Hand-over after the visit to the pallet warehouse, for design.

They can't staff the night shift and want a driverless reach truck that puts pallets into single-deep racking and takes them off the floor. We expect to build 120 a year.

**Loads.** 1,200 kg, centred 600 mm from the fork face, on 1,165 × 1,165 mm pallets. The top beam is 7.0 m up, and a laden lift from the floor to the top should take no more than 25 s. Blades must come down to 75 mm or lower. Pallets stand up to 45 mm off line sideways. Forks must hang on ISO 2328 class 2 hooks, as their spares do.

**Building.** Doors are 3.9 m high. Aisles are 3.3 m clear, and the truck must turn in them with a pallet, with 200 mm to spare in all. Lanes allow a truck 1.6 m wide. Empty, it may weigh 4.2 t. The floor is level concrete, indoors and dry, 5 to 40 °C. Travel at 1.5 m/s or better.

**Guidance.** Reflector strips for laser navigation are already up, from 2.2 to 2.6 m above the floor. People walk in the same aisles, so ISO 3691-4 applies.

**Power.** 48 V, with 7 hours' work on a charge. Their floor charging plates are 30 mm high and 120 mm wide, centred 400 mm to the right of the truck's centre line, with two contact strips 56 mm apart. The truck drives over them.

**Our side.** We are steel fabricators with a machine shop. This volume won't carry press dies or foundry patterns, and the welding is done by hand, so nothing may depend on a weldment coming out true.

# The design

**What the aisle and the top beam ask**

The load is 1,200 kg, or 11.8 kN, 600 mm ahead of the fork face. It has to go over a 7.0 m beam, through a 3.9 m door and round in a 3.3 m aisle. Those three fix the layout.

The mast comes first. Stages need about 0.5 m of overlap, plus a foot and a head, so each gives some 0.65 m less stroke than its length. Two stages would stand about 4.3 m closed to carry a pallet over the beam, which is too tall for the door. Three stages of about 3.25 m do it: two strokes of 2,600 mm and a free lift of 2,540 mm, from blades at 65 mm to 7,805 mm. The highest point of the closed truck is the lifting eye, at 3,468 mm.

Next is the way to reach. A scissor on the fork carriage would let the mast stand still, but it moves the load out at the top of the raised mast. The load's lever about the uprights would grow from 826 to at least 1,386 mm, and its moment from 9.7 to 16.3 kN m. So the whole mast moves, on rails inside two legs. Drawn in, the fork face lies 1,235 mm ahead of the skirt's rear face and the wheel covers end at 1,707. A reach of 560 mm brings the face 88 mm clear of them, so a floor pallet wider than the gap between the legs can be taken.

**Keeping it on its wheels**

Reached out, the load's centre is 840 mm ahead of the load axle: 1,200 × 840 = 1.01 million kg mm. The battery, 940 kg with its ballast, stands across the legs 871 mm behind that axle and gives back 0.82 million. The chassis, about 990 kg and roughly a metre behind the axle, gives about another million. The mast itself then stands nearly over the axle and counts for little either way. Those two alone would make a factor near 1.8, standing level with the mast down; the sag of a raised mast takes some of it. With the mast up or out, the safety controller holds travel to 0.3 m/s. On the trade's 4% test slope, with the load's centre 8.4 m up, the load alone takes 1,200 × (840 + 113 + 336) = 1.55 million, and the raised stages and carriage, about 970 kg leaning some 300 mm, take another 0.29. That is more than the 1.8 million of battery and chassis, which the slope trims too, so a 250 kg steel block stands across the back, above the rear scanners' view. There, 1.6 m behind the load axle, it adds 0.4 million. Less some 0.05 for the slope, that makes 2.17 million against 1.84, a factor of 1.18. Level, with the mast down, it is 2.2.

One steered drive wheel stands at the rear centre. Turned 90°, it swings the truck about the middle of the load axle. The far corner of the scanner guards sweeps 1,726 mm and the pallet's corner 1,041 mm. The ballast is cut back at its ends to stay inside the guards' sweep, at 1,721. With the 200 mm to spare, the aisle comes to 2.97 m. Driving both load wheels would put motors into the legs, where the rails and rollers need the room.

**Drive and steering**

Truck, ballast and load are 5,250 kg. Rolling at 2% takes 1.03 kN and 0.5 m/s² takes 2.63 kN. On a 171.5 mm wheel radius that is 628 N m, just over the 620 rated but only while the truck speeds up, and far below the 1,500 peak of a 6.5 kW motor through 20:1. The motor stands on a fixed 30 mm plate and its shaft passes down through the slewing bearing, so its heavy leads never twist.

Turning the wheel at a standstill is the hard case for steering. About 24 kN rests on it when the truck is empty: 0.6 × 24 kN × 34 mm (a quarter of the tyre's width) = 490 N m. The steering motor gives 400 continuously and 800 at peak, through a 40:1 gearbox and an 18:90 gear pair. The bought wheel gearbox is rated for 28 kN.

**One channel for rails and mast**

A rolled S355 channel, 150 × 50 × 16 mm, serves as reach rail and as all six mast uprights. Its section modulus is about 125,000 mm³, so the load's 9.7 kN m over two uprights gives 39 MPa. A roller also bends the flange it runs on, and that governs: it must be worked out for the 27 kN below before release, and the flange made thicker if it fails. The moving stages get two 15 × 30 mm bars welded on the channel's back as a second track.

Hand-welded stages don't come out true. They are therefore welded, straightened and only then drilled for their rollers, and each of the 16 rollers sits on a picked shim. A hardened 10 mm dowel takes the roller's load in shear. I allow 27 kN on the worst one, a front reach roller: 27,000 / 78.5 = 344 MPa, where a through-hardened pin shears at some 1,000. A second dowel, in a slot, only clocks the roller.

The mast stands on the reach carriage and is also held by trunnions 820 mm higher. Shims under its foot let both places bear.

**Rams and oil**

At full lift each main plunger stands 2,743 mm out of its gland and carries about 19.5 kN. I want a factor of 3 against buckling. A 45 mm plunger buckles at 55 kN, a factor of 2.8. At 50 mm it is 84.5 kN, a factor of 4.3. The lift has its own relief valve at 130 bar, where one ram pushes 25.5 kN and still has 3.3.

The pair needs 39.1 kN / 3,927 mm² = 100 bar. The single free-lift ram is 70 mm, so that it needs only 76 bar and moves first from the same valve; the closed mast doesn't grow until the forks have risen 2.5 m. At 200 mm/s the main pair takes 47 L/min and the forks rise at 400 mm/s. The two strokes last 6.4 and 13 s. The rams take 15 L of the tank's 30.

The main chains carry 8.9 kN each, of 66.

Reaching needs under 1 kN of rolling force; its cylinder gives 24. Tilt must hold 11.8 kN × 685 mm = 8.1 kN m plus the frame, and has 15. Side shift gives 17 kN against an estimated 10.7 of drag if its bushes ran dry.

**How it is made**

Without dies or patterns, nearly everything is plate, bar or section. Heavy plates are plasma cut in S355. The ballast comes from the steel merchant, flame cut from 250 mm slab. Brackets are laser cut in S235. The body covers are 2 and 3 mm DC01, folded or rolled, with flat blanks and plain bends. Holes that must line up are bored after welding, or the parts are welded on a mandrel. The tank is rotomoulded polyethylene, from a simple two-part mould. Motors, wheels, gearbox, cylinders, rollers, chains, forks and, but for one driver board, the electronics are bought.

**Lines to a mast that moves two ways**

Eight hoses and cables leave the hood and hang in a loop that pays out with the reach. Those for the fork carriage cross a pulley on the middle stage and another on the free-lift crosshead. The 16 mm hose runs at R 75 and may bend to R 51. The clamps are split and their brackets lie beside the lines, so a hose goes in with its ends on.

**Seeing**

Two safety scanners at the rear corners look along the flanks and across the back; one on the reach carriage looks forward and another watches beside the mast. The ballast reaches 145 mm past the back, above their view, so the rear safety fields are counted from its face. The navigation scanner looks out at about 2.38 m, from a post on the roof.

**Assembly and service**

The chassis is welded and painted, and the drive unit is raised into it from below. The battery slides in from the left, then tank, motors and valves go in from above. The reach carriage rolls in from the front and bolted stops close the rails. The stages are nested on the bench and lowered in as one mast. The forks follow, and the battery plug goes in last. The ballast is lowered by an eye onto its shelf and screwed from below. The rear door lifts off over it after two screws. With its strap and its screws off, a main ram comes out of the standing mast.

**Check against the brief**

- 1,200 kg at 600 mm: met in the sums, with the mast down and at full height; tipping is to be tested. Those sums are for tipping forward; the one for tipping sideways, with the load up and shifted, is still to be made.
- 7.0 m beam: met, blades to 7.8 m. I estimate 113 mm of forward sag there, to be tested.
- 25 s: met at 19.4 s, but the pump motor then works at its full 11 kW, and the single lift hose runs fast: 47 L/min through a 10 mm fitting is 10 m/s. Its loss with oil at 5 °C has to be worked out: if it exceeds the 30 bar between the rams' need and the relief valve, hose and fittings must be larger.
- Blades at 75 mm: met, 65.
- 45 mm sideways: met, 55 each way.
- Fork hooks: met, class 2B bars.
- Door: met, 3.47 m. Aisle: met, 2.97 m. Width: met, 1.454 m over the guards.
- 4.2 t: estimated at 4.07 t, to be weighed.
- 1.5 m/s: met, 1.7.
- Reflectors: height met. The retracted mast hides some 80° straight ahead, which leaves the strips to the sides and rear. Whether enough of them show from every aisle is open; we must ask the buyer for their plan.
- 48 V: met. Charging plate: met for the shoes. The shoes hang at 22 mm and the skirt and reach base clear 60. The wheel guard hangs at 15 mm and ends only 12 mm beside the plate's track, so the truck must hold its line to better than that. Nothing shows yet that it can, so the guard's right end must be cut back to 250 mm from the middle, like its left, which leaves 91.
- 7 hours: met in the sum, at an estimated mean of 3.75 kW. One charge must do it, and that takes 7 h × 3,750 W / 48 V = 547 Ah. With a quarter more, for ageing cells and the guess in that mean, it is 684 Ah, so the battery has 700; one of 460 Ah would last 5.9 hours. Its 33.6 kWh of cells are some 220 kg and 100 L. The other 720 kg, case and ballast, take 92 L as steel, and the case measures 324.
- ISO 3691-4 and 5 to 40 °C: to be tested. Stopping distances, the scanners' fields and each safety function's performance level come first, on paper.

Besides the flanges under the rollers, the steel to watch is the fork carriers' neck. In 25 mm plate it would see an estimated 122 MPa, against the 125 I allow a cut edge for two million lifts. If it breaks the load falls, and there the trade wants a factor of about 1.35, so the carriers are 40 mm thick: 122 × 25 / 40 = 76 MPa, a factor of 1.6. The neck still goes on the inspection list.

design.py (build123d, millimetres) builds the pieces and their assembly, and ends with product, the parts list, where each made piece names the folder of its shop programs. Its other words: bodies: what moves as one, the first standing still; joins: how the copies of a body hold; joints: a tree, each at 0 in the pose drawn; stops: copies that meet at the end of a range; loops: pins that close a linkage; couples: gears, screws, belts and cables; rolls: how it runs on the floor; cables: drawn only; order: each copy with the way it comes from, and how far; show: about six seconds of the product at work; along: threaded on before the wire is fixed; carries: the load of its use; yearly: how many are made in a year; spec: the ratings, loads, sizes and flows of such a product; drives: what moves each axis; tools: tool points with their payload; unit: two parts of one bought reducer or screw. Part 1 of 7:

FILE: design.py
"""Driverless moving-mast reach truck: 1,200 kg, three-stage mast, 48 V.

x runs to the truck's right, y toward the forks, z up; the origin lies on the floor under the skirt's rear face.
Plates are drawn flat, with the truck's own two coordinates as their x and y.
"""

import math
from functools import cache

from build123d import *


RIGHT, LEFT, FORE, AFT, UP, DOWN = (1, 0, 0), (-1, 0, 0), (0, 1, 0), (0, -1, 0), (0, 0, 1), (0, 0, -1)
BOTH = (1, -1)  # of every pair, the right one comes first
CLEAR = {3: 3.4, 4: 4.5, 5: 5.5, 6: 6.6, 8: 9, 10: 11, 12: 13.5, 16: 17.5, 20: 22}
PITCH = {3: 0.5, 4: 0.7, 5: 0.8, 6: 1, 8: 1.25, 10: 1.5, 12: 1.75, 16: 2, 20: 2.5}
PLAY = 0.2
EDGE_BREAK, SWEEP_BREAK = 0.3, 0.4  # on the cut edges of large pieces that a hand meets, and on the right wrap's upper edge

# Plan of the power unit: a bowed back, a short flat lip, a round corner, a straight side.
HALF, BACK_R, BACK_ANGLE, CORNER_R = 635, 2800, math.radians(9.5), 130
LIP = (HALF - BACK_R * math.sin(BACK_ANGLE) - CORNER_R * (1 - math.sin(BACK_ANGLE))) / math.cos(BACK_ANGLE)
S_LIP = BACK_R * BACK_ANGLE  # s is the way along the plan from the middle of the back
S_CORNER = S_LIP + LIP
S_SIDE = S_CORNER + CORNER_R * (math.pi / 2 - BACK_ANGLE)
S_DIAGONAL = S_SIDE - CORNER_R * math.pi / 4
SIDE_Y = BACK_R * (1 - math.cos(BACK_ANGLE)) + LIP * math.sin(BACK_ANGLE) + CORNER_R * math.cos(BACK_ANGLE)
WRAP_IN, WALL_IN, BAY_IN = 3, 6, 12  # how far the wrap, the wall and the wall's inside lie behind the skirt's face
WALL_T = BAY_IN - WALL_IN
BAY_X = HALF - BAY_IN

# Chassis
SKIRT_Z, SKIRT_T, LEG_Z, LEG_TOP = 62, 12, 90, 240
LEG_X, LEG_Y0, LEG_Y1, TIP_Y = 515, 400, 1402, 1700
DECK_T = 25
DECK_TOP = LEG_TOP + DECK_T
BULKHEAD_Y, BULKHEAD_T, SHELF_Z, SHELF_T = 507, 15, 1110, 5
BAY_Y, SHELF_TOP = BULKHEAD_Y - BULKHEAD_T, SHELF_Z + SHELF_T
WHEEL_GUARD_SCREWS = [(84, 130), (-84, 130)]
LEG_WALL, BED_BEAM_WALL, WHEEL_GUARD_T, BRACKET_T = 10, 5, 10, 10
BALLAST_Z, BALLAST_H, BALLAST_SHELF_T, BALLAST_SHELF_S = 198, 250, 20, 335
BALLAST_SCREWS = [(x, y) for x in (240, -240) for y in (-40, -105)]

# Pillars and roof
PILLAR_S, PILLAR_Y, PILLAR_TOP, PILLAR_R, CHEEK_Z, CHEEK_Y = S_CORNER - 12, 190, 2110, 20, 2000, 522
ROOF_Z, ROOF_T, ROOF_Y, BEAM_Z, CEILING_Z, SHEET_T = 2081, 6, 600, 2005, 2008, 2
ROOF_TOP, ROOF_RIB_X, CEILING_SCREW_Y = ROOF_Z + ROOF_T, 300, (110, 480)
RIB_T, RIB_Z, RIB_WAY = 12, (1500, 1740, 1890), 27
POST_Y, POST_D, POST_TOP, POST_LOOP_Z, ANTENNA_X, ANTENNA_Z = 553, 70, 2280, 2160, 183, 2222
ROOF_HOLE, HEAD_HOLE, POST_HOLE, POST_HOLE_Z = 44, 30, 14, ANTENNA_Z - 30
POST_WALL, FASCIA_T, GUARD_T, COVER_T, BAND_T = 4, 4, 4, 3, 6
NAV_SCREWS = [(x, y) for x in (44, -44) for y in (44, -44)]
LAMP_PLATE_Z, LAMP_PLATE_W, LAMP_SCREW_Z, TOWER_SCREW_Z, TOWER_CABLE_Z = (1556, 1931), 104, 1591, (1668, 1965), 1696
TOWER_OUT, TOWER_D, LENS_Z, LENS_PITCH, LENS_H = 48, 56, 1750, 41, 30
LIGHT_BAR_AT, LIGHT_BAR_SCREWS, SPOT_AT, SPOT_SCREWS = (604, 305), (-70, 70), (0, 130), (-30, 30)

# Covers
WRAP_LOW, WRAP_HIGH, SEAM_S = 462, 1105, -58
WRAP_STUDS = {1: [(492, 320), (492, 640), (-40, 320), (-40, 420)], -1: [(-492, 320), (-492, 420), (-76, 320), (-76, 420)]}
DOOR_S, DOOR_TOP, DOOR_GAP = S_CORNER - 1.5, 1150, 3
DOOR_SCREWS, DOOR_HANDLES, DOOR_HOOK_S = [(497, 935), (-497, 935)], [(209, 913), (-209, 913)], (-134, -454)
DOOR_FOOT_S, DOOR_FOOT_W, TONGUE_S, TONGUE_DEPTH, TONGUE_ANGLE = (*DOOR_HOOK_S, 40), 20, (-134, -420), 7, 20
HANDLE_W, HANDLE_H, DOOR_WASHER = 100, 26, (6.4, 18, 1.6)
STUD_HOLE, SKIRT_HOLE = 12, 16
WALL_TOP, WALL_Y, FLANGE_X, COVER_SCREW_X = 1365, 770, 570, 590
HOOD_TOP, HOOD_Y0, HOOD_Y1, HOOD_X, HOOD_SCREW_Y, CONSOLE_SCREW_Y = WALL_TOP + SHEET_T, 236, 780, 610, (300, 720), 214
APRON_START, APRON_ANGLE, APRON_RUN, SLOPE_ANGLE, CONSOLE_R = (2, 1161), 30, 84, 65, 6
APRON_SCREWS, TAB_T = [(126, 32), (-126, 32)], 12
DISPLAY_AT, DISPLAY_SCREWS = (-82, 92), [(x, y) for x in (94, -94) for y in (45, -45)]
PANEL_AT, KNOBS, BUTTONS, BUTTON_HOLE = (108, 92), [(-36, 36), (36, 36)], [(-46, -36), (0, -36), (46, -36)], 22.5
CONSOLE_STOPS, CONSOLE_HANDLES, SIDE_STOP = [(413, 100), (-413, 100)], [(368, 36), (-368, 36)], (722, 1304)
FAN_AT, FAN_SCREWS = (362, 1150), [(52.5, 52.5), (-52.5, 52.5)]
VENTS, VENT_SIZE = [(FAN_AT[0] + y, FAN_AT[1] + z) for y in (-45, 45) for z in (-6, -26)], (80, 10, 4.5)
SIDE_PANEL_TOP, SIDE_PANEL_SCREW = 1248, (212, 1206)
SIDE_PANEL_STUD = (735, 1160)
VISOR_T, VISOR_Z = 6, (SKIRT_Z, 168)
GUARD_SCREW_Z, SCANNER_OUT, SCANNER_SCREWS, SCANNER_PORT_Z = 100, 60, [(35, 0), (-35, 0)], 25
SCANNER_HALF, WINDOW_Z, CHEEK_SCREWS = 50, 46, [(24, 30), (-24, 30)]
GUARD_CHEEK_X = SCANNER_HALF + PLAY

# Wheels, drive and steering
LOAD_Y, LOAD_D, LOAD_X, LOAD_W, HUB_T = 1555, 285, 540, 100, 20
LOAD_BEARING, LOAD_BEARING_X = (50, 90, 20), (550, 610)  # 6210-2RS
COVER_Z, COVER_R, COVER_X, COVER_SCREWS = 168, 152, 645, [(1387, 115), (1387, 215)]
STEER_Y, DRIVE_D, DRIVE_W, SWING_R = 255, 343, 135, 215
DRIVE_PLATE_Z, DRIVE_PLATE_T, DRIVE_WEB_X, MOTOR_SPIGOT = 475, 30, 225, 140
DRIVE_PLATE_TOP = DRIVE_PLATE_Z + DRIVE_PLATE_T
MODULE, RING_TEETH, PINION_TEETH, BACKLASH, RING_Z, RING_T, RING_BORE = 4, 90, 18, 0.3, 405, 30, 250
PINION_ANGLE, PINION_Z, PINION_H, PINION_BORE, KEY_W, STEER_SPIGOT = -36, 407, 56, 25, 8, 86
PINION_HUB, KEYWAY = 24, 3.3
STEER_GEAR_RATIO, STEER_ROTOR_D, STEER_ROTOR_Z, STEER_ARBOR_D, AIR_GAP = 40, 50, (135, 215), 14, 0.5
TRAY_T, SHIELD_D, SHIELD_GAP, GREASE_AT = 3, 380, 4, (0, 180)
FLANGE_Z = RING_Z - TRAY_T
LAY_X, HELICAL_RATIO, BEVEL_RATIO = -110, 4, 5

# Motor bay
DECK_HOLE, SCANNER_WAY, REACH_WAY, CHARGER_WAY = 40, (572, 185), (-585, 330), (360, 410)
TRACTION_TERMINALS, PUMP_TERMINALS, PHASE_PITCH = (145, 107, 215), (180, 91, 250), 32  # angle, radius, height
PUMP_AT, PUMP_Z, MOUNT_H, PUMP_MOUNTS = (400, 255), 520, 25, [(x, y) for x in (78, -78) for y in (78, -78)]
TANK_AT, TANK_SIZE, TANK_WALL, TANK_STRAP_Z, STRAP_GAP = (-420, 332), (260, 320, 470), 6, 560, 1
FILTER_AT, FILLER_AT, SUCTION_AT = (50, -85), (-65, -85), (60, 50)
TANK_PORT, TANK_SPIGOT, SEAL_SQUEEZE, GROMMET_T = 40, 34, 0.5, 2.5
SUCTION_BORE, SUCTION_D, SUCTION_BEND, SUCTION_WAY = 32, 42, 128, 27  # DN 32 oil suction hose with a wire helix, and the bore of its fittings
SUCTION_OUTLET, PUMP_INLET, RETURN_TUBE_L = (0, 16, 28), (0, -44, -80), 350
MANIFOLD_AT, MANIFOLD_SIZE, STATIONS = (-420, 870), (250, 100, 70), (-88, -44, 0, 44, 88)  # reach out and in, tilt or shift both ways, lift
MANIFOLD_SCREWS = [(x, y) for x in (110, -110) for y in (40, -40)]
FEED_Y, RETURN_Y, GALLERY_Z, GALLERY_D, PORT_Z, PASSAGE_D = -22, 22, 18, 14.5, 49, 11
SPOT_DEPTH, PORT_SPOT, PORT_THREAD, PORT_CORE = 1, 28, (16, 13), (GALLERY_D, 16)  # ISO 9974-1 M16x1.5; diameter and depth
CAVITY_SPOT, CAVITY_THREAD, CHAMBER, NOSE_LAND, NOSE_CORE, NOSE_WAY, LEAD_IN = 32, (20, 14), (18.5, 28), (15, 41), (14.5, 42), (12, 48), 2
RELIEF_W, RELIEF_H, RELIEF_NUT_H, RELIEF_VALVE_Z, RELIEF_OUTLET_Z = 30, 72, 8, 32, 58
HEAT_AT, HEAT_SIZE, HEAT_T = (110, 925), (680, 330), 10
HEAT_SCREWS = [(x, y) for x in (325, -325) for y in (150, -150)]
INVERTER_STUDS = [(-60, -30), (-20, -30), (20, -30), (60, -30), (0, 30)]  # U, V, W, plus, minus
INVERTER_AT, INVERTER_SCREWS = [(-205, 45), (35, 45)], [(x, y) for x in (100, -100) for y in (75, -75)]
STEER_INVERTER_AT, STEER_INVERTER_SCREWS = (240, 45), [(55, 60), (-55, -60)]
CONTACTOR_AT, FUSE_AT, SMALL_SCREWS = [(-60, -112), (70, -112)], (220, -112), [(42, 0), (-42, 0)]
BRANCH_FUSE_AT, BRANCH_STUDS = (230, -60), [(x, y) for y in (11, -11) for x in (-20, 20)]  # steering in and out, converter in and out
PLUG_AT, PLUG_SIZE, PLUG_NOSE, PLUG_DEPTH, SOCKET_LIP, POLES = (565, 820), (90, 52, 84), (76, 36), 30, 5, [(-18, 0), (18, 0)]
ENTRY_X, ENTRY_D, ENTRY_SCREWS = (352, 369, 383, 393), (13, 13, 5, 5), [(338, 742), (408, 742)]  # minus, plus, CAN, pilot
CHARGER_AT, CHARGER_SCREWS, CHARGER_Z, SHOE_Z, SHOES = (400, 250), [(0, 85), (0, -85)], 45, 22, [(-28, 0), (28, 0)]
HORN_AT, REACH_SWITCH_Y = (-400, 330), 465
CONVERTER_AT, COMPUTER_AT, SAFETY_AT, RADIO_AT, BOX_SCREWS = (-260, 640), (-70, 640), (130, 640), (270, 640), [(0, 92), (0, -92)]
LINE_CLAMP_Y, LINE_CLAMP_SCREWS, LINE_D, LOOP_TOP = 772, [(-522, 742), (-364, 742)], (16, 9, 9, 9, 8, 7, 7, 5), 1150
BOARD_AT, BOARD_SIZE, BOARD_SCREWS, STANDOFF_H = (490, 640), (210, 90), [(x, y) for x in (100, 0, -100) for y in (40, -40)], 10

# Battery
BATTERY_X, BATTERY_Y, BATTERY_Z, BED_BEAM_W, BED_T = 622, (514, 854), (320, 1086), 60, 6
BATTERY_SCREWS, GATE_SCREWS = [(520, 348), (-520, 348)], [(735, 298), (825, 298)]

# One rolled channel serves as reach rail and mast upright.
CHANNEL_W, CHANNEL_H, CHANNEL_T, STAGE_GAP = 150, 50, 16, 3
TRACK = CHANNEL_W - 2 * CHANNEL_T
ROLLER_W = CHANNEL_H - CHANNEL_T + STAGE_GAP - 0.3
ROLLER_PLAY, ROLLER_HUB, ROLLER_THREAD, ROLLER_HEAD, SHIM_T = 0.35, 70, 25, 36, 2
DOWEL_D, DOWEL_SEAT, PIN_OVER, ROLLER_DOWELS = 10, 9.97, 0.01, [(26, 0), (-26, 0)]  # m6 pins: the first takes a roller's load in shear, the second clocks its side roller
DOWEL_FLOAT = 0.5  # each way, of the second pin in the hub's slot
PIN_D, PRESS, BEARING_FIT, SLIP = 25, 0.08, 0.01, 0.04  # a bearing that is pressed on has a k5 seat

# Reach
REACH, RAIL_Z, REACH_ROLLER_Y, PLATE_T = 560, (LEG_Z + LEG_TOP) / 2, (470, 1045), 25
REACH_SIDE_X = LEG_X - CHANNEL_H - STAGE_GAP - PLATE_T
BASE_Z, BASE_T, CROSS_Y, REACH_TOP = 60, 20, 860, 228
BASE_TOP = BASE_Z + BASE_T
FOOT_Z = BASE_TOP + SHIM_T
REACH_RAM_X, REACH_MOUNT_Y, REACH_FLANGE = -280, 505, [(x, y) for x in (34, -34) for y in (34, -34)]
RAIL_STOP_Y = REACH_ROLLER_Y[1] + REACH + TRACK / 2 + 5  # the cylinder ends the stroke first
RAIL_SCREW = (LEG_X - CHANNEL_T - 16, 1684)
UPRIGHT_X, UPRIGHT_T, TRUNNION_Z, TRUNNION_D, CAP_SCREW_Y, CAP_H = 325, 40, 902, 50, 43, 42
FRONT_SCANNER_Y = 1145

MAST_Y, OUTER_X = 1009, 315
MAST_BACK, MAST_FRONT = MAST_Y - CHANNEL_W / 2, MAST_Y + CHANNEL_W / 2
MIDDLE_X, INNER_X = OUTER_X - CHANNEL_H - STAGE_GAP, OUTER_X - 2 * (CHANNEL_H + STAGE_GAP)
MIDDLE_FOOT_T, FOOT_GAP = 15, 10  # the inner stage hangs in its chains, clear of the middle stage's foot
OUTER_Z = FOOT_Z + PLATE_T
MIDDLE_Z = OUTER_Z + 5 + MIDDLE_FOOT_T
INNER_Z = MIDDLE_Z + FOOT_GAP + PLATE_T
OUTER_TOP, STAGE_TOP, HEAD_ROLLER_Z, FOOT_ROLLER_UP = 3360, 3366, 3305, 68
BAR_T, BAR_W, BAR_L, BAR_GAP, BAR_BEVEL = 15, 30, 3050, 2, 3
STOP_T, STOP_SCREWS = 15, [(-CHANNEL_T / 2, 0), *((-CHANNEL_H / 2, s * (CHANNEL_W - CHANNEL_T) / 2) for s in BOTH)]
HEAD_TRACK = TRACK - 2 * (BAR_T + BAR_GAP)
MAIN_STROKE, FREE_STROKE, FREE_RAISED = 2600, 1270, 330
RAM_X, RAM_Y, RAM_D, RAM_TOP, RAM_PORT_Z, SPIGOT_H = 235, 896, 65, 3000, 260, 18
RAM_ROD, RAM_BORE, RAM_BASE, RAM_GUIDE = 50, 55, 170, 80  # the solid plunger, its barrel's bore and base, and the guide at its foot
RAM_SEAT, SEAT_ARM = RAM_D + 2, 19
BLOCK_BACK = RAM_Y - RAM_SEAT / 2 - SEAT_ARM
FOOT_SCREWS = [(x, RAM_Y) for x in (292, 160, -160, -292)]
ACCESS_D, RAM_STRAP_T, RAM_STRAP_SCREWS, MAST_SWITCH_AT, MAST_SWITCH_SCREWS = 28, 6, [(x, BLOCK_BACK + SEAT_ARM / 2) for x in (195, 220)], (0, 917), [(27, 0), (-27, 0)]
ANCHOR_H, ANCHOR_L, ADJUSTER_L, TAKE_UP, LOCK_NUT_H, CROSS_PIN_D, CROSS_PIN_END = 55, 52, 135, 70, 8, 3, 3.5
TIE_T, TOP_TIE_Z, TIE_BACK, TIE_INSIDE, BLOCK_Z, ARM_Z = 30, 3088, 825, 858, 2954, 1485
TOP_TIE_T, TOP_TIE_R = 50, 30
BUFFER_Z = TOP_TIE_Z + TOP_TIE_T
MID_TIE_AT, MID_TIE_ANGLE, PAD_T, PAD_SCREW_Y, PAD_SCREW_Z = (1098, 2352), 21, 8, (-45, 0, 45), 2258
CABLE_TIE_Z, CABLE_TIE_ANGLE, BUS_D, CLIP_AT, CLIP_H, CLIP_WAY = (2765, 2303, 1879, 1460), -50, 6, (87, 847), 36, (833, TOP_TIE_Z - 23)
PULLEY_X, PULLEY_Z, PULLEY_R, PULLEY_W, CHAIN_D, YOKE_Z, YOKE_T, YOKE_GAP = 200, 3262, 90, 36, 26, 3143, 20, 40
PULLEY_BEARING, SPACER_L = (PIN_D, 62, 25.4), 6.5  # 3305-2RS
PULLEY_PIN_L, HOLDER_T, HOLDER_EDGE, HOLDER_SCREWS = 66, 4, 9.6, [(14, 19), (-14, 19)]
HEAD_T, HEAD_BACK, HEAD_X, BAND_H = 20, 830, 324, 70
HEAD_TIE_X, HEAD_TIE_T, HEAD_TIE_H, TARGET_W, TARGET_L = 215, 25, 60, 90, 65
HEAD_TIE_Y = HEAD_BACK + BAND_T + HEAD_TIE_T
HOSE_R, HOSE_PITCH, HOSE_CHEEK_Y, HOSE_RIM, GROOVE_PLAY = 75, 13, 28, 3, 0.3
HOSE_KEEPER_Z, HOSE_KEEPER_T, HOSE_KEEPER_SCREWS = 3341, 4, [(-68, 3322), (-42, 3322)]
LINE_Y = [RAM_Y + y for y in (-16.5, -2, 9, 20)]  # over the mast: the free-lift hose, two hoses for tilt and shift, a cable
LINE_GRIP_Z, GRIP_T, GRIP_H, GRIP_SCREWS = (BUFFER_Z - 20, 440), 8, 18, [(23, RAM_Y + y) for y in (18, -18)]
BUFFER_AT, BUFFER_H = (230, 846), 25
HEIGHT_SENSOR_X, HEIGHT_SCREWS, BUS_BOX_AT, BUS_BOX_SCREWS = -160, [(50, 20), (-50, 20)], (1055, 2893), (42, -42)
SIDE_SCANNER_AT, DISTRIBUTOR_AT, ARM_Y = (382, 1008, 1326), (-90, 826), 1000
LOOP_X, LOOP_Y, LOOP_Z = (-385, -407, -425, -443, -461, -477, -492, -505), 1026, 1170
LOOP_SCREWS, ARM_WAY, ARM_HOLE = [(x, LOOP_Y + 26) for x in (LOOP_X[0], LOOP_X[-1])], (-190, 826), 30
FREE_Y, FREE_D, FREE_TOP, FREE_R, FREE_CHAIN_D, FREE_CHAIN_X, FREE_HOSE_X, FREE_HOSE_R = 1012, 85, 1740, 45, 14, 70, 104, 55
FREE_ROD, FREE_BORE, FREE_WAY = 70, 75, FREE_D / 2 + 4.5  # the plunger is large enough to move before the main rams; the carriage's shelves pass its barrel
LEDGE_Z, CLAMP_SCREWS, CROSSHEAD_Z, CROSSHEAD_X = 1600, [(18, 1690), (-18, 1690)], 2210, 50
INNER_TIES = {"foot": (380, 509), "low": (LEDGE_Z, 1740), "middle": (2321, 2450), "top": (STAGE_TOP - 129, STAGE_TOP)}

# Fork carriage, tilt frame and side shifter
BLADE_Z, FORK_Y, FORK_L, FORK_T, FORK_W, FORK_X = 725, 1235, 1000, 40, 100, 268
CARRIAGE_X = INNER_X - CHANNEL_H - STAGE_GAP - PLATE_T
CARRIAGE_Y, CARRIAGE_ROLLER_Z, CARRIAGE_SHELF_Z = 1095, (888, 1415), (912, 1055)
PIVOT, GUIDE, SHAFT_D, BUSH_D, BUSH_FLANGE = (1150, 1421), (1145, 1322), 40, 48, 3
SHAFT_SEAT, SHAFT_LEAD, GREASE_W, GREASE_DEPTH = SHAFT_D + 0.3, (0.5, 2), 4, 0.8  # the seats are bored loose and welded up on mandrels
CARRIER_NOSE, ROLLER_NOSE = 38, 40
CARRIER_NECK_R = 50  # blends the neck behind the forks' upper hooks
CARRIER_T = 40  # keeps that neck at 76 MPa
HANGER_X, TILT_SIDE_X, TILT_TOP, CARRIER_X = CARRIAGE_X + PLATE_T + BUSH_FLANGE + 1, 405, 1483, 280
BAR_Y, FORK_BAR_T, BAR_LIP, LIP_H = FORK_Y - FORK_T, 30, 16, 13  # ISO 2328 class 2B
LOW_BAR_Z = BLADE_Z - FORK_T + 152
TOP_BAR_Z, BAR_BACK, LOW_BAR_H, HOOK_T = LOW_BAR_Z + 407, BAR_Y - FORK_BAR_T, 80, 30
WEAR_T, BEAM_T, TILT_BEAM_Z, WEAR_SCREW_X, KEEPER_SCREW_X = 8, 30, (855, 915), (110, -110), (11, -11)
BEAM_Y = BAR_BACK - PLAY - WEAR_T
TILT_RANGE, TILT_RAM_X, TILT_PIN, TILT_BLOCK = (-2, 4), 91, (1140, 972), 70
TILT_BLOCK_Y, TILT_BLOCK_SCREWS = 1042, [(x, y) for x in (25, -25) for y in (33, -33)]
TILT_STROKE, TILT_DOWELS, LUG_T, CLEVIS_W, CLEVIS_GAP = (-15.75, 31.45), [(25, 0), (-25, 0)], 20, 40, 23
UPPER_BEAM_Z, SLIDE_BLOCK, SLIDE_T, LUG_WINDOW, SLIDE_TRAVEL = (1005, 1045), (28, 26), CLEVIS_GAP - 0.5, (28 + PLAY, 40, 5.5), 2.5
HOOK_PLAY, HOOK_BACK, NOTCH, LATCH_D, TIP_SLOPE, LIFT_SENSOR_AT = 0.8, BAR_BACK - 3, (16, 10), 15, 1, (0, 1076)
SHIFT, SHIFT_AT, SHIFT_SCREW_Z, SHIFT_BORE, SHIFT_D = 55, (1135, 1125), (35, -35), 40, 50
SLEEVE_D, SLEEVE_BORE, ROD_FLOAT, ROD_END_PLAY, END_WASHER_T = 20, 13, 2, 1.5, 5
SLEEVE_L, SHIFT_ROD_END = CARRIER_T + ROD_END_PLAY, CARRIER_X - HANGER_X - END_WASHER_T
SENSOR_POST_X, POST_SCREW_Z, LOAD_SENSOR_Z, CAMERA_Z, CAMERA_SCREW_X = 375, (866, 898), 728, 872, (48, -48)
UPRIGHT_HOLES, ROLLER_PLATE_HOLES = [(MAST_Y, 300), (MAST_Y, 780)], [(1040, 1170), (1060, 1320)]  # for cable clips, and to hold the plates on the mill
SELECTOR_X, SELECTOR_SCREW_Y = 107, (1022, 1080)


# ---------------------------------------------------------------- sketches and features

def polar(r, count, start=0):
    return [(r * math.cos(math.radians(start + 360 * k / count)), r * math.sin(math.radians(start + 360 * k / count))) for k in range(count)]


def shifted(at, points):
    return [(at[0] + p[0], at[1] + p[1], *p[2:]) for p in points]


def mirrored(half):
    """A whole outline from its right half."""
    return [*half, *((-p[0], *p[1:]) for p in reversed(half))]


def rect(x0, x1, y0, y1, r=0):
    return [(x0, y0, r), (x1, y0, r), (x1, y1, r), (x0, y1, r)]


def centred(w, h, r=0):
    return rect(-w / 2, w / 2, -h / 2, h / 2, r)


def path(corners, closed=False):
    """Lines and arcs through corners (x, y) or (x, y, radius)."""
    points, runs = [Vector(c[0], c[1]) for c in corners], []
    for k, (corner, p) in enumerate(zip(corners, points)):
        if len(corner) < 3 or not corner[2]:
            runs.append((p, None, p))
            continue
        a, b = (points[k - 1] - p).normalized(), (points[(k + 1) % len(points)] - p).normalized()
        half, r = math.radians(a.get_angle(b)) / 2, corner[2]
        runs.append((p + a * (r / math.tan(half)), p + (a + b).normalized() * (r / math.sin(half) - r), p + b * (r / math.tan(half))))
    edges = []
    for (start, middle, end), after in zip(runs, runs[1:] + (runs[:1] if closed else [])):
        if middle is not None:
            edges.append(Edge.make_three_point_arc(start, middle, end))
        if (after[0] - end).length > 1e-6:
            edges.append(Edge.make_line(end, after[0]))
    return edges


def upward(edges):
    face = Face(Wire(edges))
    return face if face.normal_at().Z > 0 else -face


def outline(corners, *windows):
    """A face from its corners, less its windows."""
    face = upward(path(corners, True))
    return face.cut(*(upward(path(w, True)) for w in windows)).faces()[0] if windows else face


def folded(line, t, r):
    """The section of a folded sheet: line is one of its faces, the metal lies to the left, r is the inside radius."""
    points, near, far = [Vector(p) for p in line], [], []
    ways = [(b - a).normalized() for a, b in zip(points, points[1:])]
    for p, a, b in zip(points, ways[:1] + ways, ways + ways[-1:]):
        turn, q = a.cross(b).Z, p + Vector(-a.Y - b.Y, a.X + b.X) * (t / (1 + a.dot(b)))
        radii = (0, 0) if abs(turn) < 1e-9 else (r + t, r) if turn > 0 else (r, r + t)
        near.append((p.X, p.Y, radii[0]))
        far.append((q.X, q.Y, radii[1]))
    return outline(near + far[::-1])


def turned(profile):
    """The half section (radius, z) of a round piece."""
    return Plane.XZ * outline(profile)


def aim(at, way, x=None):
    """A place whose z points along way."""
    return Plane(origin=at, z_dir=way, x_dir=x).location


def block(x0, x1, y0, y1, z0, z1, r=0, mode=Mode.ADD):
    extrude(Pos(0, 0, z0) * outline(rect(x0, x1, y0, y1, r)), amount=z1 - z0, mode=mode)


def boss(d, length, *places, mode=Mode.ADD):
    """Cylinders that rise from each place along its z."""
    with Locations(*(places or [Pos()])):
        Cylinder(d / 2, length, align=(Align.CENTER, Align.CENTER, Align.MIN), mode=mode)


def holes(d, points):
    """Holes along z through the whole piece."""
    boss(d, 8000, *(Pos(x, y, -4000) for x, y in points), mode=Mode.SUBTRACT)


def sunk(d, depth, *places):
    """Holes that go into the face at each place."""
    boss(d, depth + 1, *(place * Pos(0, 0, -depth) for place in places), mode=Mode.SUBTRACT)


def cut_round(profile, places):
    tool = Solid.revolve(turned(profile), 360, Axis.Z)
    add([place * tool for place in places], mode=Mode.SUBTRACT)


def tapped(d, depth, *places, pitch=None):
    """Blind threads, drilled three pitches deeper."""
    pitch = pitch or PITCH[d]
    core, floor = round(d - pitch + 0.01, 1) / 2, -depth - 3 * pitch
    cut_round([(0, 1), (d / 2, 1), (d / 2, -depth), (core, -depth), (core, floor), (0, floor - 0.6 * core)], places)


def countersunk(d, depth, *places):
    """Clearance holes for ISO 10642 heads, and for the rollers' DIN 7991 M20."""
    r = ROLLER_HEAD / 2 if d == 20 else 1.12 * d
    cut_round([(0, 1), (r + 1, 1), (CLEAR[d] / 2, CLEAR[d] / 2 - r), (CLEAR[d] / 2, -depth - 1), (0, -depth - 1)], places)


def on_top(z, points):
    return [Pos(x, y, z) for x, y in points]


def beneath(z, points):
    return [aim((x, y, z), DOWN) for x, y in points]


def side(x):
    """A plate that stands along the truck, from x to the right."""
    return Plane.YZ.offset(x).location


def sides(x, t):
    return [side(x), side(-x - t)]


def across(y):
    """A plate that stands across the truck, from y to the rear."""
    return Plane.XZ.offset(-y).location


def flipped(place, t):
    """A plate and its twin, turned over to the other side."""
    return [place, place * Pos(0, 0, t) * Rot(0, 180, 0)]


def outward(x, y, z, sense=1):
    """A pair of places on both sides, whose z points outward."""
    return [aim((s * x, y, z), (s * sense, 0, 0), FORE) for s in BOTH]


def side_s(y):
    return S_SIDE + y - SIDE_Y


def skin(s, inset=0, z=0):
    """The place on the plan at s: its z is the outward normal, its y is up."""
    run = abs(s)
    back, corner = min(run, S_LIP) / BACK_R, (min(max(run, S_CORNER), S_SIDE) - S_CORNER) / CORNER_R
    flat, angle = min(max(run, S_LIP), S_CORNER) - S_LIP, back + corner
    x = BACK_R * math.sin(back) + flat * math.cos(back) + CORNER_R * (math.sin(angle) - math.sin(back)) - inset * math.sin(angle)
    y = BACK_R * (1 - math.cos(back)) + flat * math.sin(back) + CORNER_R * (math.cos(back) - math.cos(angle)) + max(run - S_SIDE, 0) + inset * math.cos(angle)
    angle = math.copysign(angle, s)
    return aim((math.copysign(x, s), y, z), (math.sin(angle), -math.cos(angle), 0), (math.cos(angle), math.sin(angle), 0))


def plan_point(s, inset):
    return tuple(skin(s, inset).position)[:2]


def plan(s0, s1, inset):
    """The lines and arcs of the plan from s0 to s1."""
    stops = sorted({s0, s1, *(k * s for s in (S_LIP, S_CORNER, S_SIDE) for k in BOTH if s0 < k * s < s1)})
    edges = []
    for a, b in zip(stops, stops[1:]):
        points, middle = [plan_point(s, inset) for s in (a, (a + b) / 2, b)], abs(a + b) / 2
        edges.append(Edge.make_three_point_arc(*points) if middle < S_LIP or S_CORNER < middle < S_SIDE else Edge.make_line(points[0], points[2]))
    return edges


def band(s0, s1, inset, t, z=0):
    """The section of a sheet that is rolled to the plan."""
    ends = [Edge.make_line(plan_point(s, inset), plan_point(s, inset + t)) for s in (s0, s1)]
    return Pos(0, 0, z) * upward(plan(s0, s1, inset) + plan(s0, s1, inset + t) + ends)


def edged(s0, s1, inset, corners):
    """A plate that follows the plan from s0 to s1 and returns through corners."""
    return upward(plan(s0, s1, inset) + path([plan_point(s1, inset), *corners, plan_point(s0, inset)]))


def pierce(place, corners, depth=20):
    """A window, square to the sheet at that place."""
    extrude(place * outline(corners), amount=depth, both=True, mode=Mode.SUBTRACT)


def break_edges(part, edge):
    """Chamfers the cut edges on both faces of a sheet or plate; at 0 they stay as they were cut."""
    if edge:
        faces = list(part.faces().sort_by(SortBy.AREA)[-2:])
        for face in faces:
            for e in face.outer_wire().edges():
                faces += [f for f in part.faces() if f not in faces and e in f.edges() and f.normal_at(e @ 0.5).get_angle(face.normal_at(e @ 0.5)) < 1]
        edges = [e for face in faces for e in face.edges()]
        chamfer([e for e in edges if edges.count(e) == 1], edge)


def past_line(line, s0, s1, z, edge=0, insets=(WRAP_IN, WALL_IN)):
    """All of the skin between a line, drawn on the unrolled plan, and the height z; it leaves a chamfer of edge on a sheet between those insets."""
    points = [e.position_at(k / 40) for e in path(line) for k in range(41)]
    count, sections = round((s1 - s0) / 22), []
    for k in range(count + 1):
        s = s0 + (s1 - s0) * k / count
        a, b = next((a, b) for a, b in zip(points, points[1:]) if a.X <= s < b.X)
        height = a.Y + (b.Y - a.Y) * (s - a.X) / (b.X - a.X)
        section = skin(s, -6) * Wire.make_polygon([(0, height, 0), (0, height, -24), (0, z, -24), (0, z, 0)])
        if edge:
            (near, far), flare = insets, height + math.copysign(2 * edge * (b - a).length / (b.X - a.X), height - z)
            corners = [(flare, near - edge), (height, near + edge), (height, far - edge), (flare, far + edge), (z, far + edge), (z, near - edge)]
            section = skin(s) * Wire.make_polygon([(0, y, -inset) for y, inset in corners])
        sections.append(section)
    return Solid.make_loft(sections)


def channel():
    """The rolled channel: its back lies on the y axis, its flanges point to -x."""
    return outline([(0, -CHANNEL_W / 2), (0, CHANNEL_W / 2), (-CHANNEL_H, CHANNEL_W / 2), (-CHANNEL_H, TRACK / 2), (-CHANNEL_T, TRACK / 2),
                    (-CHANNEL_T, -TRACK / 2), (-CHANNEL_H, -TRACK / 2), (-CHANNEL_H, -CHANNEL_W / 2)])


def gear(teeth):
    """Involute teeth at 20 degrees, with the root that a hob leaves; a tooth lies on x."""
    r, pressure, tip = MODULE * teeth / 2, math.radians(20), 0.2 * MODULE
    base, half, depth = r * math.cos(pressure), math.pi * MODULE / 4 - BACKLASH / 2 - 0.03, 1.25 * MODULE - tip
    involute = lambda a: math.tan(a) - a
    at = lambda radius, angle: Vector(radius * math.cos(angle), radius * math.sin(angle))
    corner, root = half + depth * math.tan(pressure) + tip / math.cos(pressure), []
    for u in (depth / math.tan(pressure) * k / 7 for k in range(8)):
        out = 1 + tip / math.hypot(u, depth)
        root.append((math.hypot(r - depth * out, u * out), (corner + u) / r - math.atan2(u * out, r - depth * out)))
    root = [p for p in root if p[0] < r - MODULE / 2]
    flank = [(radius, half / r + involute(pressure) - involute(math.acos(base / radius))) for radius in (root[-1][0] + (r + MODULE - root[-1][0]) * k / 5 for k in range(1, 6))]
    line, edges = root + flank, []
    for k in range(teeth):
        turn, step = 2 * math.pi * k / teeth, 2 * math.pi / teeth
        rising, falling = [at(q, turn - a) for q, a in line], [at(q, turn + a) for q, a in reversed(line)]
        edges += [Edge.make_spline(rising), Edge.make_three_point_arc(rising[-1], at(r + MODULE, turn), falling[0]), Edge.make_spline(falling),
                  Edge.make_three_point_arc(falling[-1], at(line[0][0], turn + step / 2), at(line[0][0], turn + step - line[0][1]))]
    return upward(edges)


# Places and hole patterns that follow from the sizes
STEER, DECK_WAYS = Pos(0, STEER_Y, 0), [*mirrored([SCANNER_WAY]), REACH_WAY, CHARGER_WAY]
PINION_AT = polar(MODULE * (RING_TEETH + PINION_TEETH) / 2, 1, PINION_ANGLE)[0]
SLEW_SCREWS, RING_SCREWS, MOTOR_SCREWS, WHEEL_SCREWS = polar(100, 8, 22.5), polar(145, 8, 22.5), polar(134, 4, 10), polar(50, 7, 90)
STEER_SCREWS, TOOTH_SENSOR_AT = polar(55, 4, 9), polar(MODULE * RING_TEETH / 2, 1, -144)[0]
GUARD_SCREW_S = (485, side_s(250))
RIGHT_SWEEP = [(SEAM_S - 600, WRAP_LOW), (80, WRAP_LOW, 700), (480, 670, 900), (890, WRAP_HIGH, 200), (1100, WRAP_HIGH)]
LEFT_SWEEP = [(-1100, WRAP_HIGH), (-900, WRAP_HIGH, 120), (-700, WRAP_LOW, 160), (0, WRAP_LOW)]
APRON = Pos(0, *APRON_START) * Rot(APRON_ANGLE, 0, 0)
SLOPE = APRON * Pos(0, APRON_RUN, 0) * Rot(SLOPE_ANGLE - APRON_ANGLE, 0, 0)
SLOPE_RUN = (HOOD_TOP - SLOPE.position.Z) / math.sin(math.radians(SLOPE_ANGLE))
CHORD = [Vector(plan_point(s, BAY_IN)) for s in (PILLAR_S, side_s(PILLAR_Y))]
CHORD_L, CHORD_WAY = (CHORD[1] - CHORD[0]).length, (CHORD[1] - CHORD[0]).normalized()
BAY_WALL, HEAT_FACE = across(BAY_Y), across(BAY_Y - HEAT_T) * Pos(*HEAT_AT)
POWER_SCREWS = [p for at in INVERTER_AT for p in shifted(at, INVERTER_SCREWS)] + shifted(STEER_INVERTER_AT, STEER_INVERTER_SCREWS) + [p for at in (*CONTACTOR_AT, FUSE_AT, BRANCH_FUSE_AT) for p in shifted(at, SMALL_SCREWS)]
CONTROL_SCREWS = [p for at in (CONVERTER_AT, COMPUTER_AT, SAFETY_AT, RADIO_AT) for p in shifted(at, BOX_SCREWS)] + LINE_CLAMP_SCREWS + ENTRY_SCREWS
CEILING_SCREWS = [(s * ROOF_RIB_X, y) for s in BOTH for y in CEILING_SCREW_Y]
ROOF_LAMP_SCREWS = shifted(LIGHT_BAR_AT, [(0, y) for y in LIGHT_BAR_SCREWS]) + shifted(SPOT_AT, [(x, 0) for x in SPOT_SCREWS])
HOOD_SCREWS = [(s * COVER_SCREW_X, y) for s in BOTH for y in HOOD_SCREW_Y]
TILT_SCREWS = [p for s in BOTH for p in shifted((s * TILT_RAM_X, TILT_BLOCK_Y), TILT_BLOCK_SCREWS)]
DOWELS = [p for s in BOTH for p in shifted((s * TILT_RAM_X, TILT_BLOCK_Y), TILT_DOWELS)]
SELECTOR_SCREWS = [(s * SELECTOR_X, y) for s in BOTH for y in SELECTOR_SCREW_Y]
FORK_NOTCHES = [s * (FORK_X - 50 * k) for s in BOTH for k in range(3)]  # the second pair suits an 800 x 1,200 pallet's short side
REACH_SWITCH_AT = (REACH_SIDE_X + PLATE_T / 2, REACH_SWITCH_Y)
BUS_OFF = RAM_D / 2 + BUS_D / 2 + PLAY
BUS_AT = shifted((RAM_X, RAM_Y), polar(BUS_OFF, 1, CABLE_TIE_ANGLE))[0]
MAST_GROOVES, FREE_GROOVES = [(RAM_Y - y, d) for y, d in zip(LINE_Y, LINE_D)], [(s * HOSE_PITCH / 2, LINE_D[1]) for s in BOTH]
CAVITIES = [Pos(x, y, MANIFOLD_SIZE[2] - SPOT_DEPTH) for y in (FEED_Y, RETURN_Y) for x in STATIONS]
WORK_PORTS = [aim((x, MANIFOLD_SIZE[1] / 2 - SPOT_DEPTH, PORT_Z), FORE) for x in STATIONS]
SENSOR_PORT = aim((STATIONS[-1], SPOT_DEPTH - MANIFOLD_SIZE[1] / 2, PORT_Z), AFT)
GALLERY_PORTS = [outward(MANIFOLD_SIZE[0] / 2 - SPOT_DEPTH, y, GALLERY_Z)[k] for k in (0, 1) for y in (FEED_Y, RETURN_Y)]
RELIEF_OUTLET = aim((-RELIEF_W / 2, PORT_Z - GALLERY_Z, RELIEF_OUTLET_Z), LEFT)
TANK_STRAP_SCREWS = [(TANK_AT[0] + s * (TANK_SIZE[0] / 2 + 24), TANK_STRAP_Z) for s in BOTH]


def chord(s, z):
    """The middle of a pillar's open side; its z points into the truck."""
    middle = (CHORD[0] + CHORD[1]) / 2
    return aim((s * middle.X, middle.Y, z), (-s * CHORD_WAY.Y, CHORD_WAY.X, 0), (-CHORD_WAY.X, -s * CHORD_WAY.Y, 0))


def chord_x(y):
    """How wide a cover may be beside the pillar."""
    return CHORD[0].X + (y - CHORD[0].Y) * CHORD_WAY.X / CHORD_WAY.Y - 6


def corner(s, z, out):
    """An upright place on a corner's diagonal; its -y points outward."""
    return skin(s * S_DIAGONAL, -out, z) * Rot(-90, 0, 0)


# ---------------------------------------------------------------- chassis

def make_skirt(edge=EDGE_BREAK):
    """The bumper round the power unit, notched for the wheel guard."""
    end = side_s(LEG_Y0)
    with BuildPart() as p:
        extrude(band(-end, end, 0, SKIRT_T, SKIRT_Z), amount=LEG_TOP - SKIRT_Z)
        pierce(side(0), [(LEG_Y0 - 70, SKIRT_Z), (LEG_Y0 + 10, LEG_Z + 4), (LEG_Y0 + 10, SKIRT_Z - 9), (LEG_Y0 - 70, SKIRT_Z - 9)], HALF + 5)
        break_edges(p.part, edge)
        add(past_line([(-300, 13), (-163, 98, 20), (163, 98, 20), (300, 13)], -240, 240, 20, edge, (0, SKIRT_T)), mode=Mode.SUBTRACT)
        sunk(CLEAR[10], 20, *(skin(s, 0, z) for s, z in WHEEL_GUARD_SCREWS))
        sunk(10, 20, *(skin(k * s, 0, GUARD_SCREW_Z) for s in GUARD_SCREW_S for k in BOTH))
        sunk(SKIRT_HOLE, 20, *(skin(k * S_DIAGONAL, 0, SKIRT_Z + VISOR_T + SCANNER_PORT_Z) for k in BOTH))
    return p.part


def make_wheel_guard():
    """Keeps feet from the drive wheel."""
    with BuildPart() as p:
        extrude(band(-250, 330, SKIRT_T, WHEEL_GUARD_T, 15), amount=140)
        sunk(10, 12, *(skin(s, SKIRT_T, z) for s, z in WHEEL_GUARD_SCREWS))
    return p.part


def make_ballast_shelf():
    """Welded to the skirt, above the rear scanners' view"""
    with BuildPart() as p:
        extrude(edged(-BALLAST_SHELF_S, BALLAST_SHELF_S, 0, mirrored([(300, -130, 20)])), amount=BALLAST_SHELF_T)
        holes(CLEAR[16], BALLAST_SCREWS)
    return p.part


def make_ballast():
    """250 kg of slab, with a thread on top for a lifting eye; its corners swing no wider than the scanner guards"""
    with BuildPart() as p:
        extrude(outline(mirrored([(500, -4, 15), (500, -90, 15), (270, -145, 15)])), amount=BALLAST_H)
        ends = p.faces().sort_by(Axis.Z)
        chamfer([*ends[0].edges(), *ends[-1].edges()], 3)
        tapped(16, 26, Pos(0, -69, BALLAST_H), *beneath(0, BALLAST_SCREWS))
    return p.part


def make_leg():
    with BuildPart() as p:
        w, h = HALF - LEG_X, LEG_TOP - LEG_Z
        extrude(outline(centred(w, h, LEG_WALL + 4), centred(w - 2 * LEG_WALL, h - 2 * LEG_WALL, 4)), amount=LEG_Y1 - LEG_Y0)
    return p.part


def make_leg_cap():
    """Welded into each end of a leg"""
    with BuildPart() as p:
        extrude(outline(centred(HALF - LEG_X - 2 * LEG_WALL - 2 * PLAY, LEG_TOP - LEG_Z - 2 * LEG_WALL - 2 * PLAY, 4)), amount=COVER_T)
    return p.part


def make_rail():
    """A reach rail; both flanges are drilled, so that one piece serves either leg."""
    with BuildPart() as p:
        extrude(channel(), amount=TIP_Y - LEG_Y0)
        countersunk(10, CHANNEL_T, *(aim((RAIL_SCREW[0] - LEG_X, s * CHANNEL_W / 2, TIP_Y - RAIL_SCREW[1]), (0, s, 0)) for s in BOTH))
    return p.part


def make_rail_stop():
    """Keeps the carriage in the rails while its cylinder is off."""
    with BuildPart() as p:
        extrude(outline(rect(RAIL_STOP_Y, RAIL_STOP_Y + 30, RAIL_Z - TRACK / 2 + 1, RAIL_Z + TRACK / 2)), amount=30)
        tapped(10, 22, aim((RAIL_SCREW[1], RAIL_Z + TRACK / 2, 15), FORE))
    return p.part


def make_hub_plate(edge=EDGE_BREAK):
    """Carries a stub axle; its foot stops the truck from tipping."""
    with BuildPart() as p:
        extrude(outline([(1340, 35), (1440, 35), (1470, 55), (TIP_Y, 55, 20), (TIP_Y, LEG_TOP), (LEG_Y1, LEG_TOP), (LEG_Y1, LEG_Z - 3, 2.5), (1340, LEG_Z - 3)]), amount=HUB_T)
        break_edges(p.part, edge)
        holes(56, [(LOAD_Y, LOAD_D / 2)])
    return p.part


def make_stub_axle():
    seat, collar, end = LOAD_BEARING[0] / 2 + 0.005, LOAD_BEARING_X[0] - LEG_X, LOAD_BEARING_X[1] + LOAD_BEARING[2] - LEG_X - 0.5
    with BuildPart() as p:
        revolve(turned([(0, 1), (26.9, 1), (27.9, 2), (27.9, HUB_T), (31, HUB_T), (31, collar), (seat, collar), (seat, end - 1), (seat - 1, end), (0, end)]), Axis.Z)
        tapped(12, 24, Pos(0, 0, end))
    return p.part


def make_axle_spacer():
    length = LOAD_BEARING_X[1] - LOAD_BEARING_X[0] - LOAD_BEARING[2]
    with BuildPart() as p:
        revolve(turned([(25.7, 0), (29, 0), (29, length), (25.7, length), (25.2, length - 0.5), (25.2, 0.5)]), Axis.Z)
    return p.part


def make_end_washer():
    """Closes an axle, a carriage shaft or the shift rod's sleeve."""
    with BuildPart() as p:
        boss(58, END_WASHER_T)
        holes(CLEAR[12], [(0, 0)])
    return p.part


def make_cover_pad():
    with BuildPart() as p:
        extrude(outline(rect(LEG_Y1 - 30, LEG_Y1, LEG_Z + 12, LEG_TOP - 12, 3)), amount=COVER_X - HALF)
        holes(8, COVER_SCREWS)
    return p.part

def make_cover_hood(edge=EDGE_BREAK):
    """The half-round hood of a load wheel, notched over rail and hub plate."""
    with BuildPart() as p:
        with BuildSketch():
            with Locations((0, -200)):
                SlotCenterToCenter(400, 2 * COVER_R, rotation=90)
                SlotCenterToCenter(400, 2 * (COVER_R - COVER_T), rotation=90, mode=Mode.SUBTRACT)
            with Locations((0, 45 - COVER_Z)):
                Rectangle(400, 600, align=(Align.CENTER, Align.MAX), mode=Mode.SUBTRACT)
        extrude(amount=COVER_X - LEG_X + CHANNEL_H)
        rise = math.asin((LEG_TOP + 3 - COVER_Z) / COVER_R)
        notch = [(200 * math.cos(rise), 200 * math.sin(rise)), (200, -200), (-200, -200), (-200 * math.cos(rise), 200 * math.sin(rise)), (0, 0)]
        extrude(outline(notch), amount=CHANNEL_H + HUB_T + 2, mode=Mode.SUBTRACT)
        break_edges(p.part, edge)
    return p.part


def make_cover_plate(edge=EDGE_BREAK):
    with BuildPart() as p:
        back, front = LOAD_Y - COVER_R, LOAD_Y + COVER_R
        extrude(outline([(back, 45), (front, 45), (front, COVER_Z + COVER_R, COVER_R), (back, COVER_Z + COVER_R, COVER_R), (back, COVER_Z - 1)]), amount=4)
        block(back - 31, back + 40, LEG_Z + 8, LEG_TOP - 8, 0, 4, 6)
        break_edges(p.part, edge)
        holes(CLEAR[8], COVER_SCREWS)
    return p.part


def make_cover_cheek():
    """Closes the hood above the rail"""
    with BuildPart() as p:
        boss(2 * (COVER_R - COVER_T), COVER_T)
        block(-200, 200, -200, LEG_TOP + 4 - COVER_Z, 0, 3, mode=Mode.SUBTRACT)
    return p.part


def make_deck():
    """The floor of the motor bay"""
    end = side_s(BULKHEAD_Y)
    with BuildPart() as p:
        extrude(edged(-end, end, WALL_IN, []), amount=DECK_T)
        holes(2 * SWING_R, [(0, STEER_Y)])
        holes(DECK_HOLE, DECK_WAYS)
        holes(8, shifted(CHARGER_AT, CHARGER_SCREWS))
        holes(6, shifted(HORN_AT, SMALL_SCREWS))
        holes(18, [REACH_SWITCH_AT])
    return p.part


def make_bulkhead():
    """Between motor bay and battery"""
    with BuildPart() as p:
        extrude(outline(rect(-BAY_X, BAY_X, DECK_TOP, SHELF_Z)), amount=BULKHEAD_T)
        holes(8, shifted(HEAT_AT, HEAT_SCREWS) + shifted(MANIFOLD_AT, MANIFOLD_SCREWS) + TANK_STRAP_SCREWS)
    return p.part


def make_drive_web():
    with BuildPart() as p:
        extrude(outline(rect(50, BAY_Y, DECK_TOP, DRIVE_PLATE_Z), rect(150, 400, DECK_TOP + 35, FLANGE_Z - 20, 35)), amount=20)
    return p.part


def make_drive_plate():
    """Carries the slewing bearing below and both motors above; drawn about the steering axis"""
    with BuildPart() as p:
        extrude(outline(mirrored([(DRIVE_WEB_X + 32, 45 - STEER_Y, 40), (DRIVE_WEB_X + 32, BAY_Y - STEER_Y)])), amount=DRIVE_PLATE_T)
        holes(MOTOR_SPIGOT, [(0, 0)])
        holes(STEER_SPIGOT, [PINION_AT])
        countersunk(10, DRIVE_PLATE_T, *on_top(DRIVE_PLATE_T, SLEW_SCREWS))
        holes(10, MOTOR_SCREWS)
        holes(8, shifted(PINION_AT, STEER_SCREWS))
        holes(18, [TOOTH_SENSOR_AT])
        holes(11, [GREASE_AT])
    return p.part


def make_gear_tray():
    """With the shield that turns in it, it keeps fingers and the wheel's dirt from the steering gears"""
    with BuildPart() as p:
        extrude(Plane.YZ * folded([(45, DRIVE_PLATE_Z), (45, FLANGE_Z), (BAY_Y, FLANGE_Z)], TRAY_T, TRAY_T), amount=DRIVE_WEB_X, both=True)
        holes(SHIELD_D + 2 * SHIELD_GAP, [(0, STEER_Y)])
    return p.part


def make_gear_shield():
    with BuildPart() as p:
        boss(SHIELD_D, TRAY_T)
        holes(RING_BORE + 1, [(0, 0)])
        holes(CLEAR[10], RING_SCREWS)
    return p.part


def make_ring_gear():
    with BuildPart() as p:
        extrude(gear(RING_TEETH), amount=RING_T)
        holes(RING_BORE, [(0, 0)])
        holes(CLEAR[10], RING_SCREWS)
    return p.part


def make_steering_pinion():
    with BuildPart() as p:
        extrude(gear(PINION_TEETH), amount=RING_T)
        revolve(turned([(0, RING_T), (PINION_HUB, RING_T), (PINION_HUB, PINION_H - 1), (PINION_HUB - 1, PINION_H), (0, PINION_H)]), Axis.Z)
        holes(PINION_BORE, [(0, 0)])
        block(0, PINION_BORE / 2 + KEYWAY, -KEY_W / 2, KEY_W / 2, 0, PINION_H, mode=Mode.SUBTRACT)  # DIN 6885 keyway
        sunk(8, 14, aim((-PINION_HUB, 0, PINION_H - 12), LEFT))
    return p.part


def make_pump_shelf():
    """The pump hangs through it"""
    with BuildPart() as p:
        extrude(outline(centred(256, 210, 8)), amount=BRACKET_T)
        holes(140, [(0, 0)])
        holes(8, PUMP_MOUNTS)
    return p.part


def make_pump_leg():
    with BuildPart() as p:
        top = PUMP_Z - BRACKET_T
        extrude(outline(rect(-100, 100, DECK_TOP, top), rect(-60, 60, DECK_TOP + 45, top - 45, 30)), amount=BRACKET_T)
    return p.part


def tank_body(inset):
    w, d, h = TANK_SIZE
    with BuildPart() as p:
        with Locations((0, 0, h / 2)):
            Box(w - 2 * inset, d - 2 * inset, h - 2 * inset)
        fillet(p.edges(), 26 - inset)
    return p.part


def make_tank():
    """Room for 34 litres, filled with 30; the rams take 15 of them"""
    _, d, h = TANK_SIZE
    outside, room = tank_body(0), tank_body(TANK_WALL)
    with BuildPart() as p:
        add(outside)
        add(room, mode=Mode.SUBTRACT)
        sunk(TANK_PORT, 10, *on_top(h, [FILTER_AT, FILLER_AT]), aim((SUCTION_AT[0], -d / 2, SUCTION_AT[1]), AFT))
    return p.part


def make_tank_strap():
    """Its ears stand off the bulkhead, so that the screws draw it tight"""
    w, d, _ = TANK_SIZE
    with BuildPart() as p:
        x, y, ear = w / 2 + 2, -d - 2, -STRAP_GAP - 2
        near = [(-x - 40, ear), (-x, ear, 2), (-x, y, 28), (x, y, 28), (x, ear, 2), (x + 40, ear)]
        far = [(x + 40, ear + 2), (x - 2, ear + 2, 4), (x - 2, y + 2, 26), (2 - x, y + 2, 26), (2 - x, ear + 2, 4), (-x - 40, ear + 2)]
        extrude(outline(near + far), amount=20, both=True)
        sunk(CLEAR[8], 4, *(aim((x - TANK_AT[0], ear, 0), AFT) for x, _ in TANK_STRAP_SCREWS))
    return p.part


def stepped(*steps):
    """The half section of a hole of (diameter, depth) steps, from above its spot face down."""
    tops = [SPOT_DEPTH + 1, *(-depth for _, depth in steps)]
    return [(0, tops[0]), *(p for (d, depth), top in zip(steps, tops) for p in ((d / 2, top), (d / 2, -depth))), (0, tops[-1])]
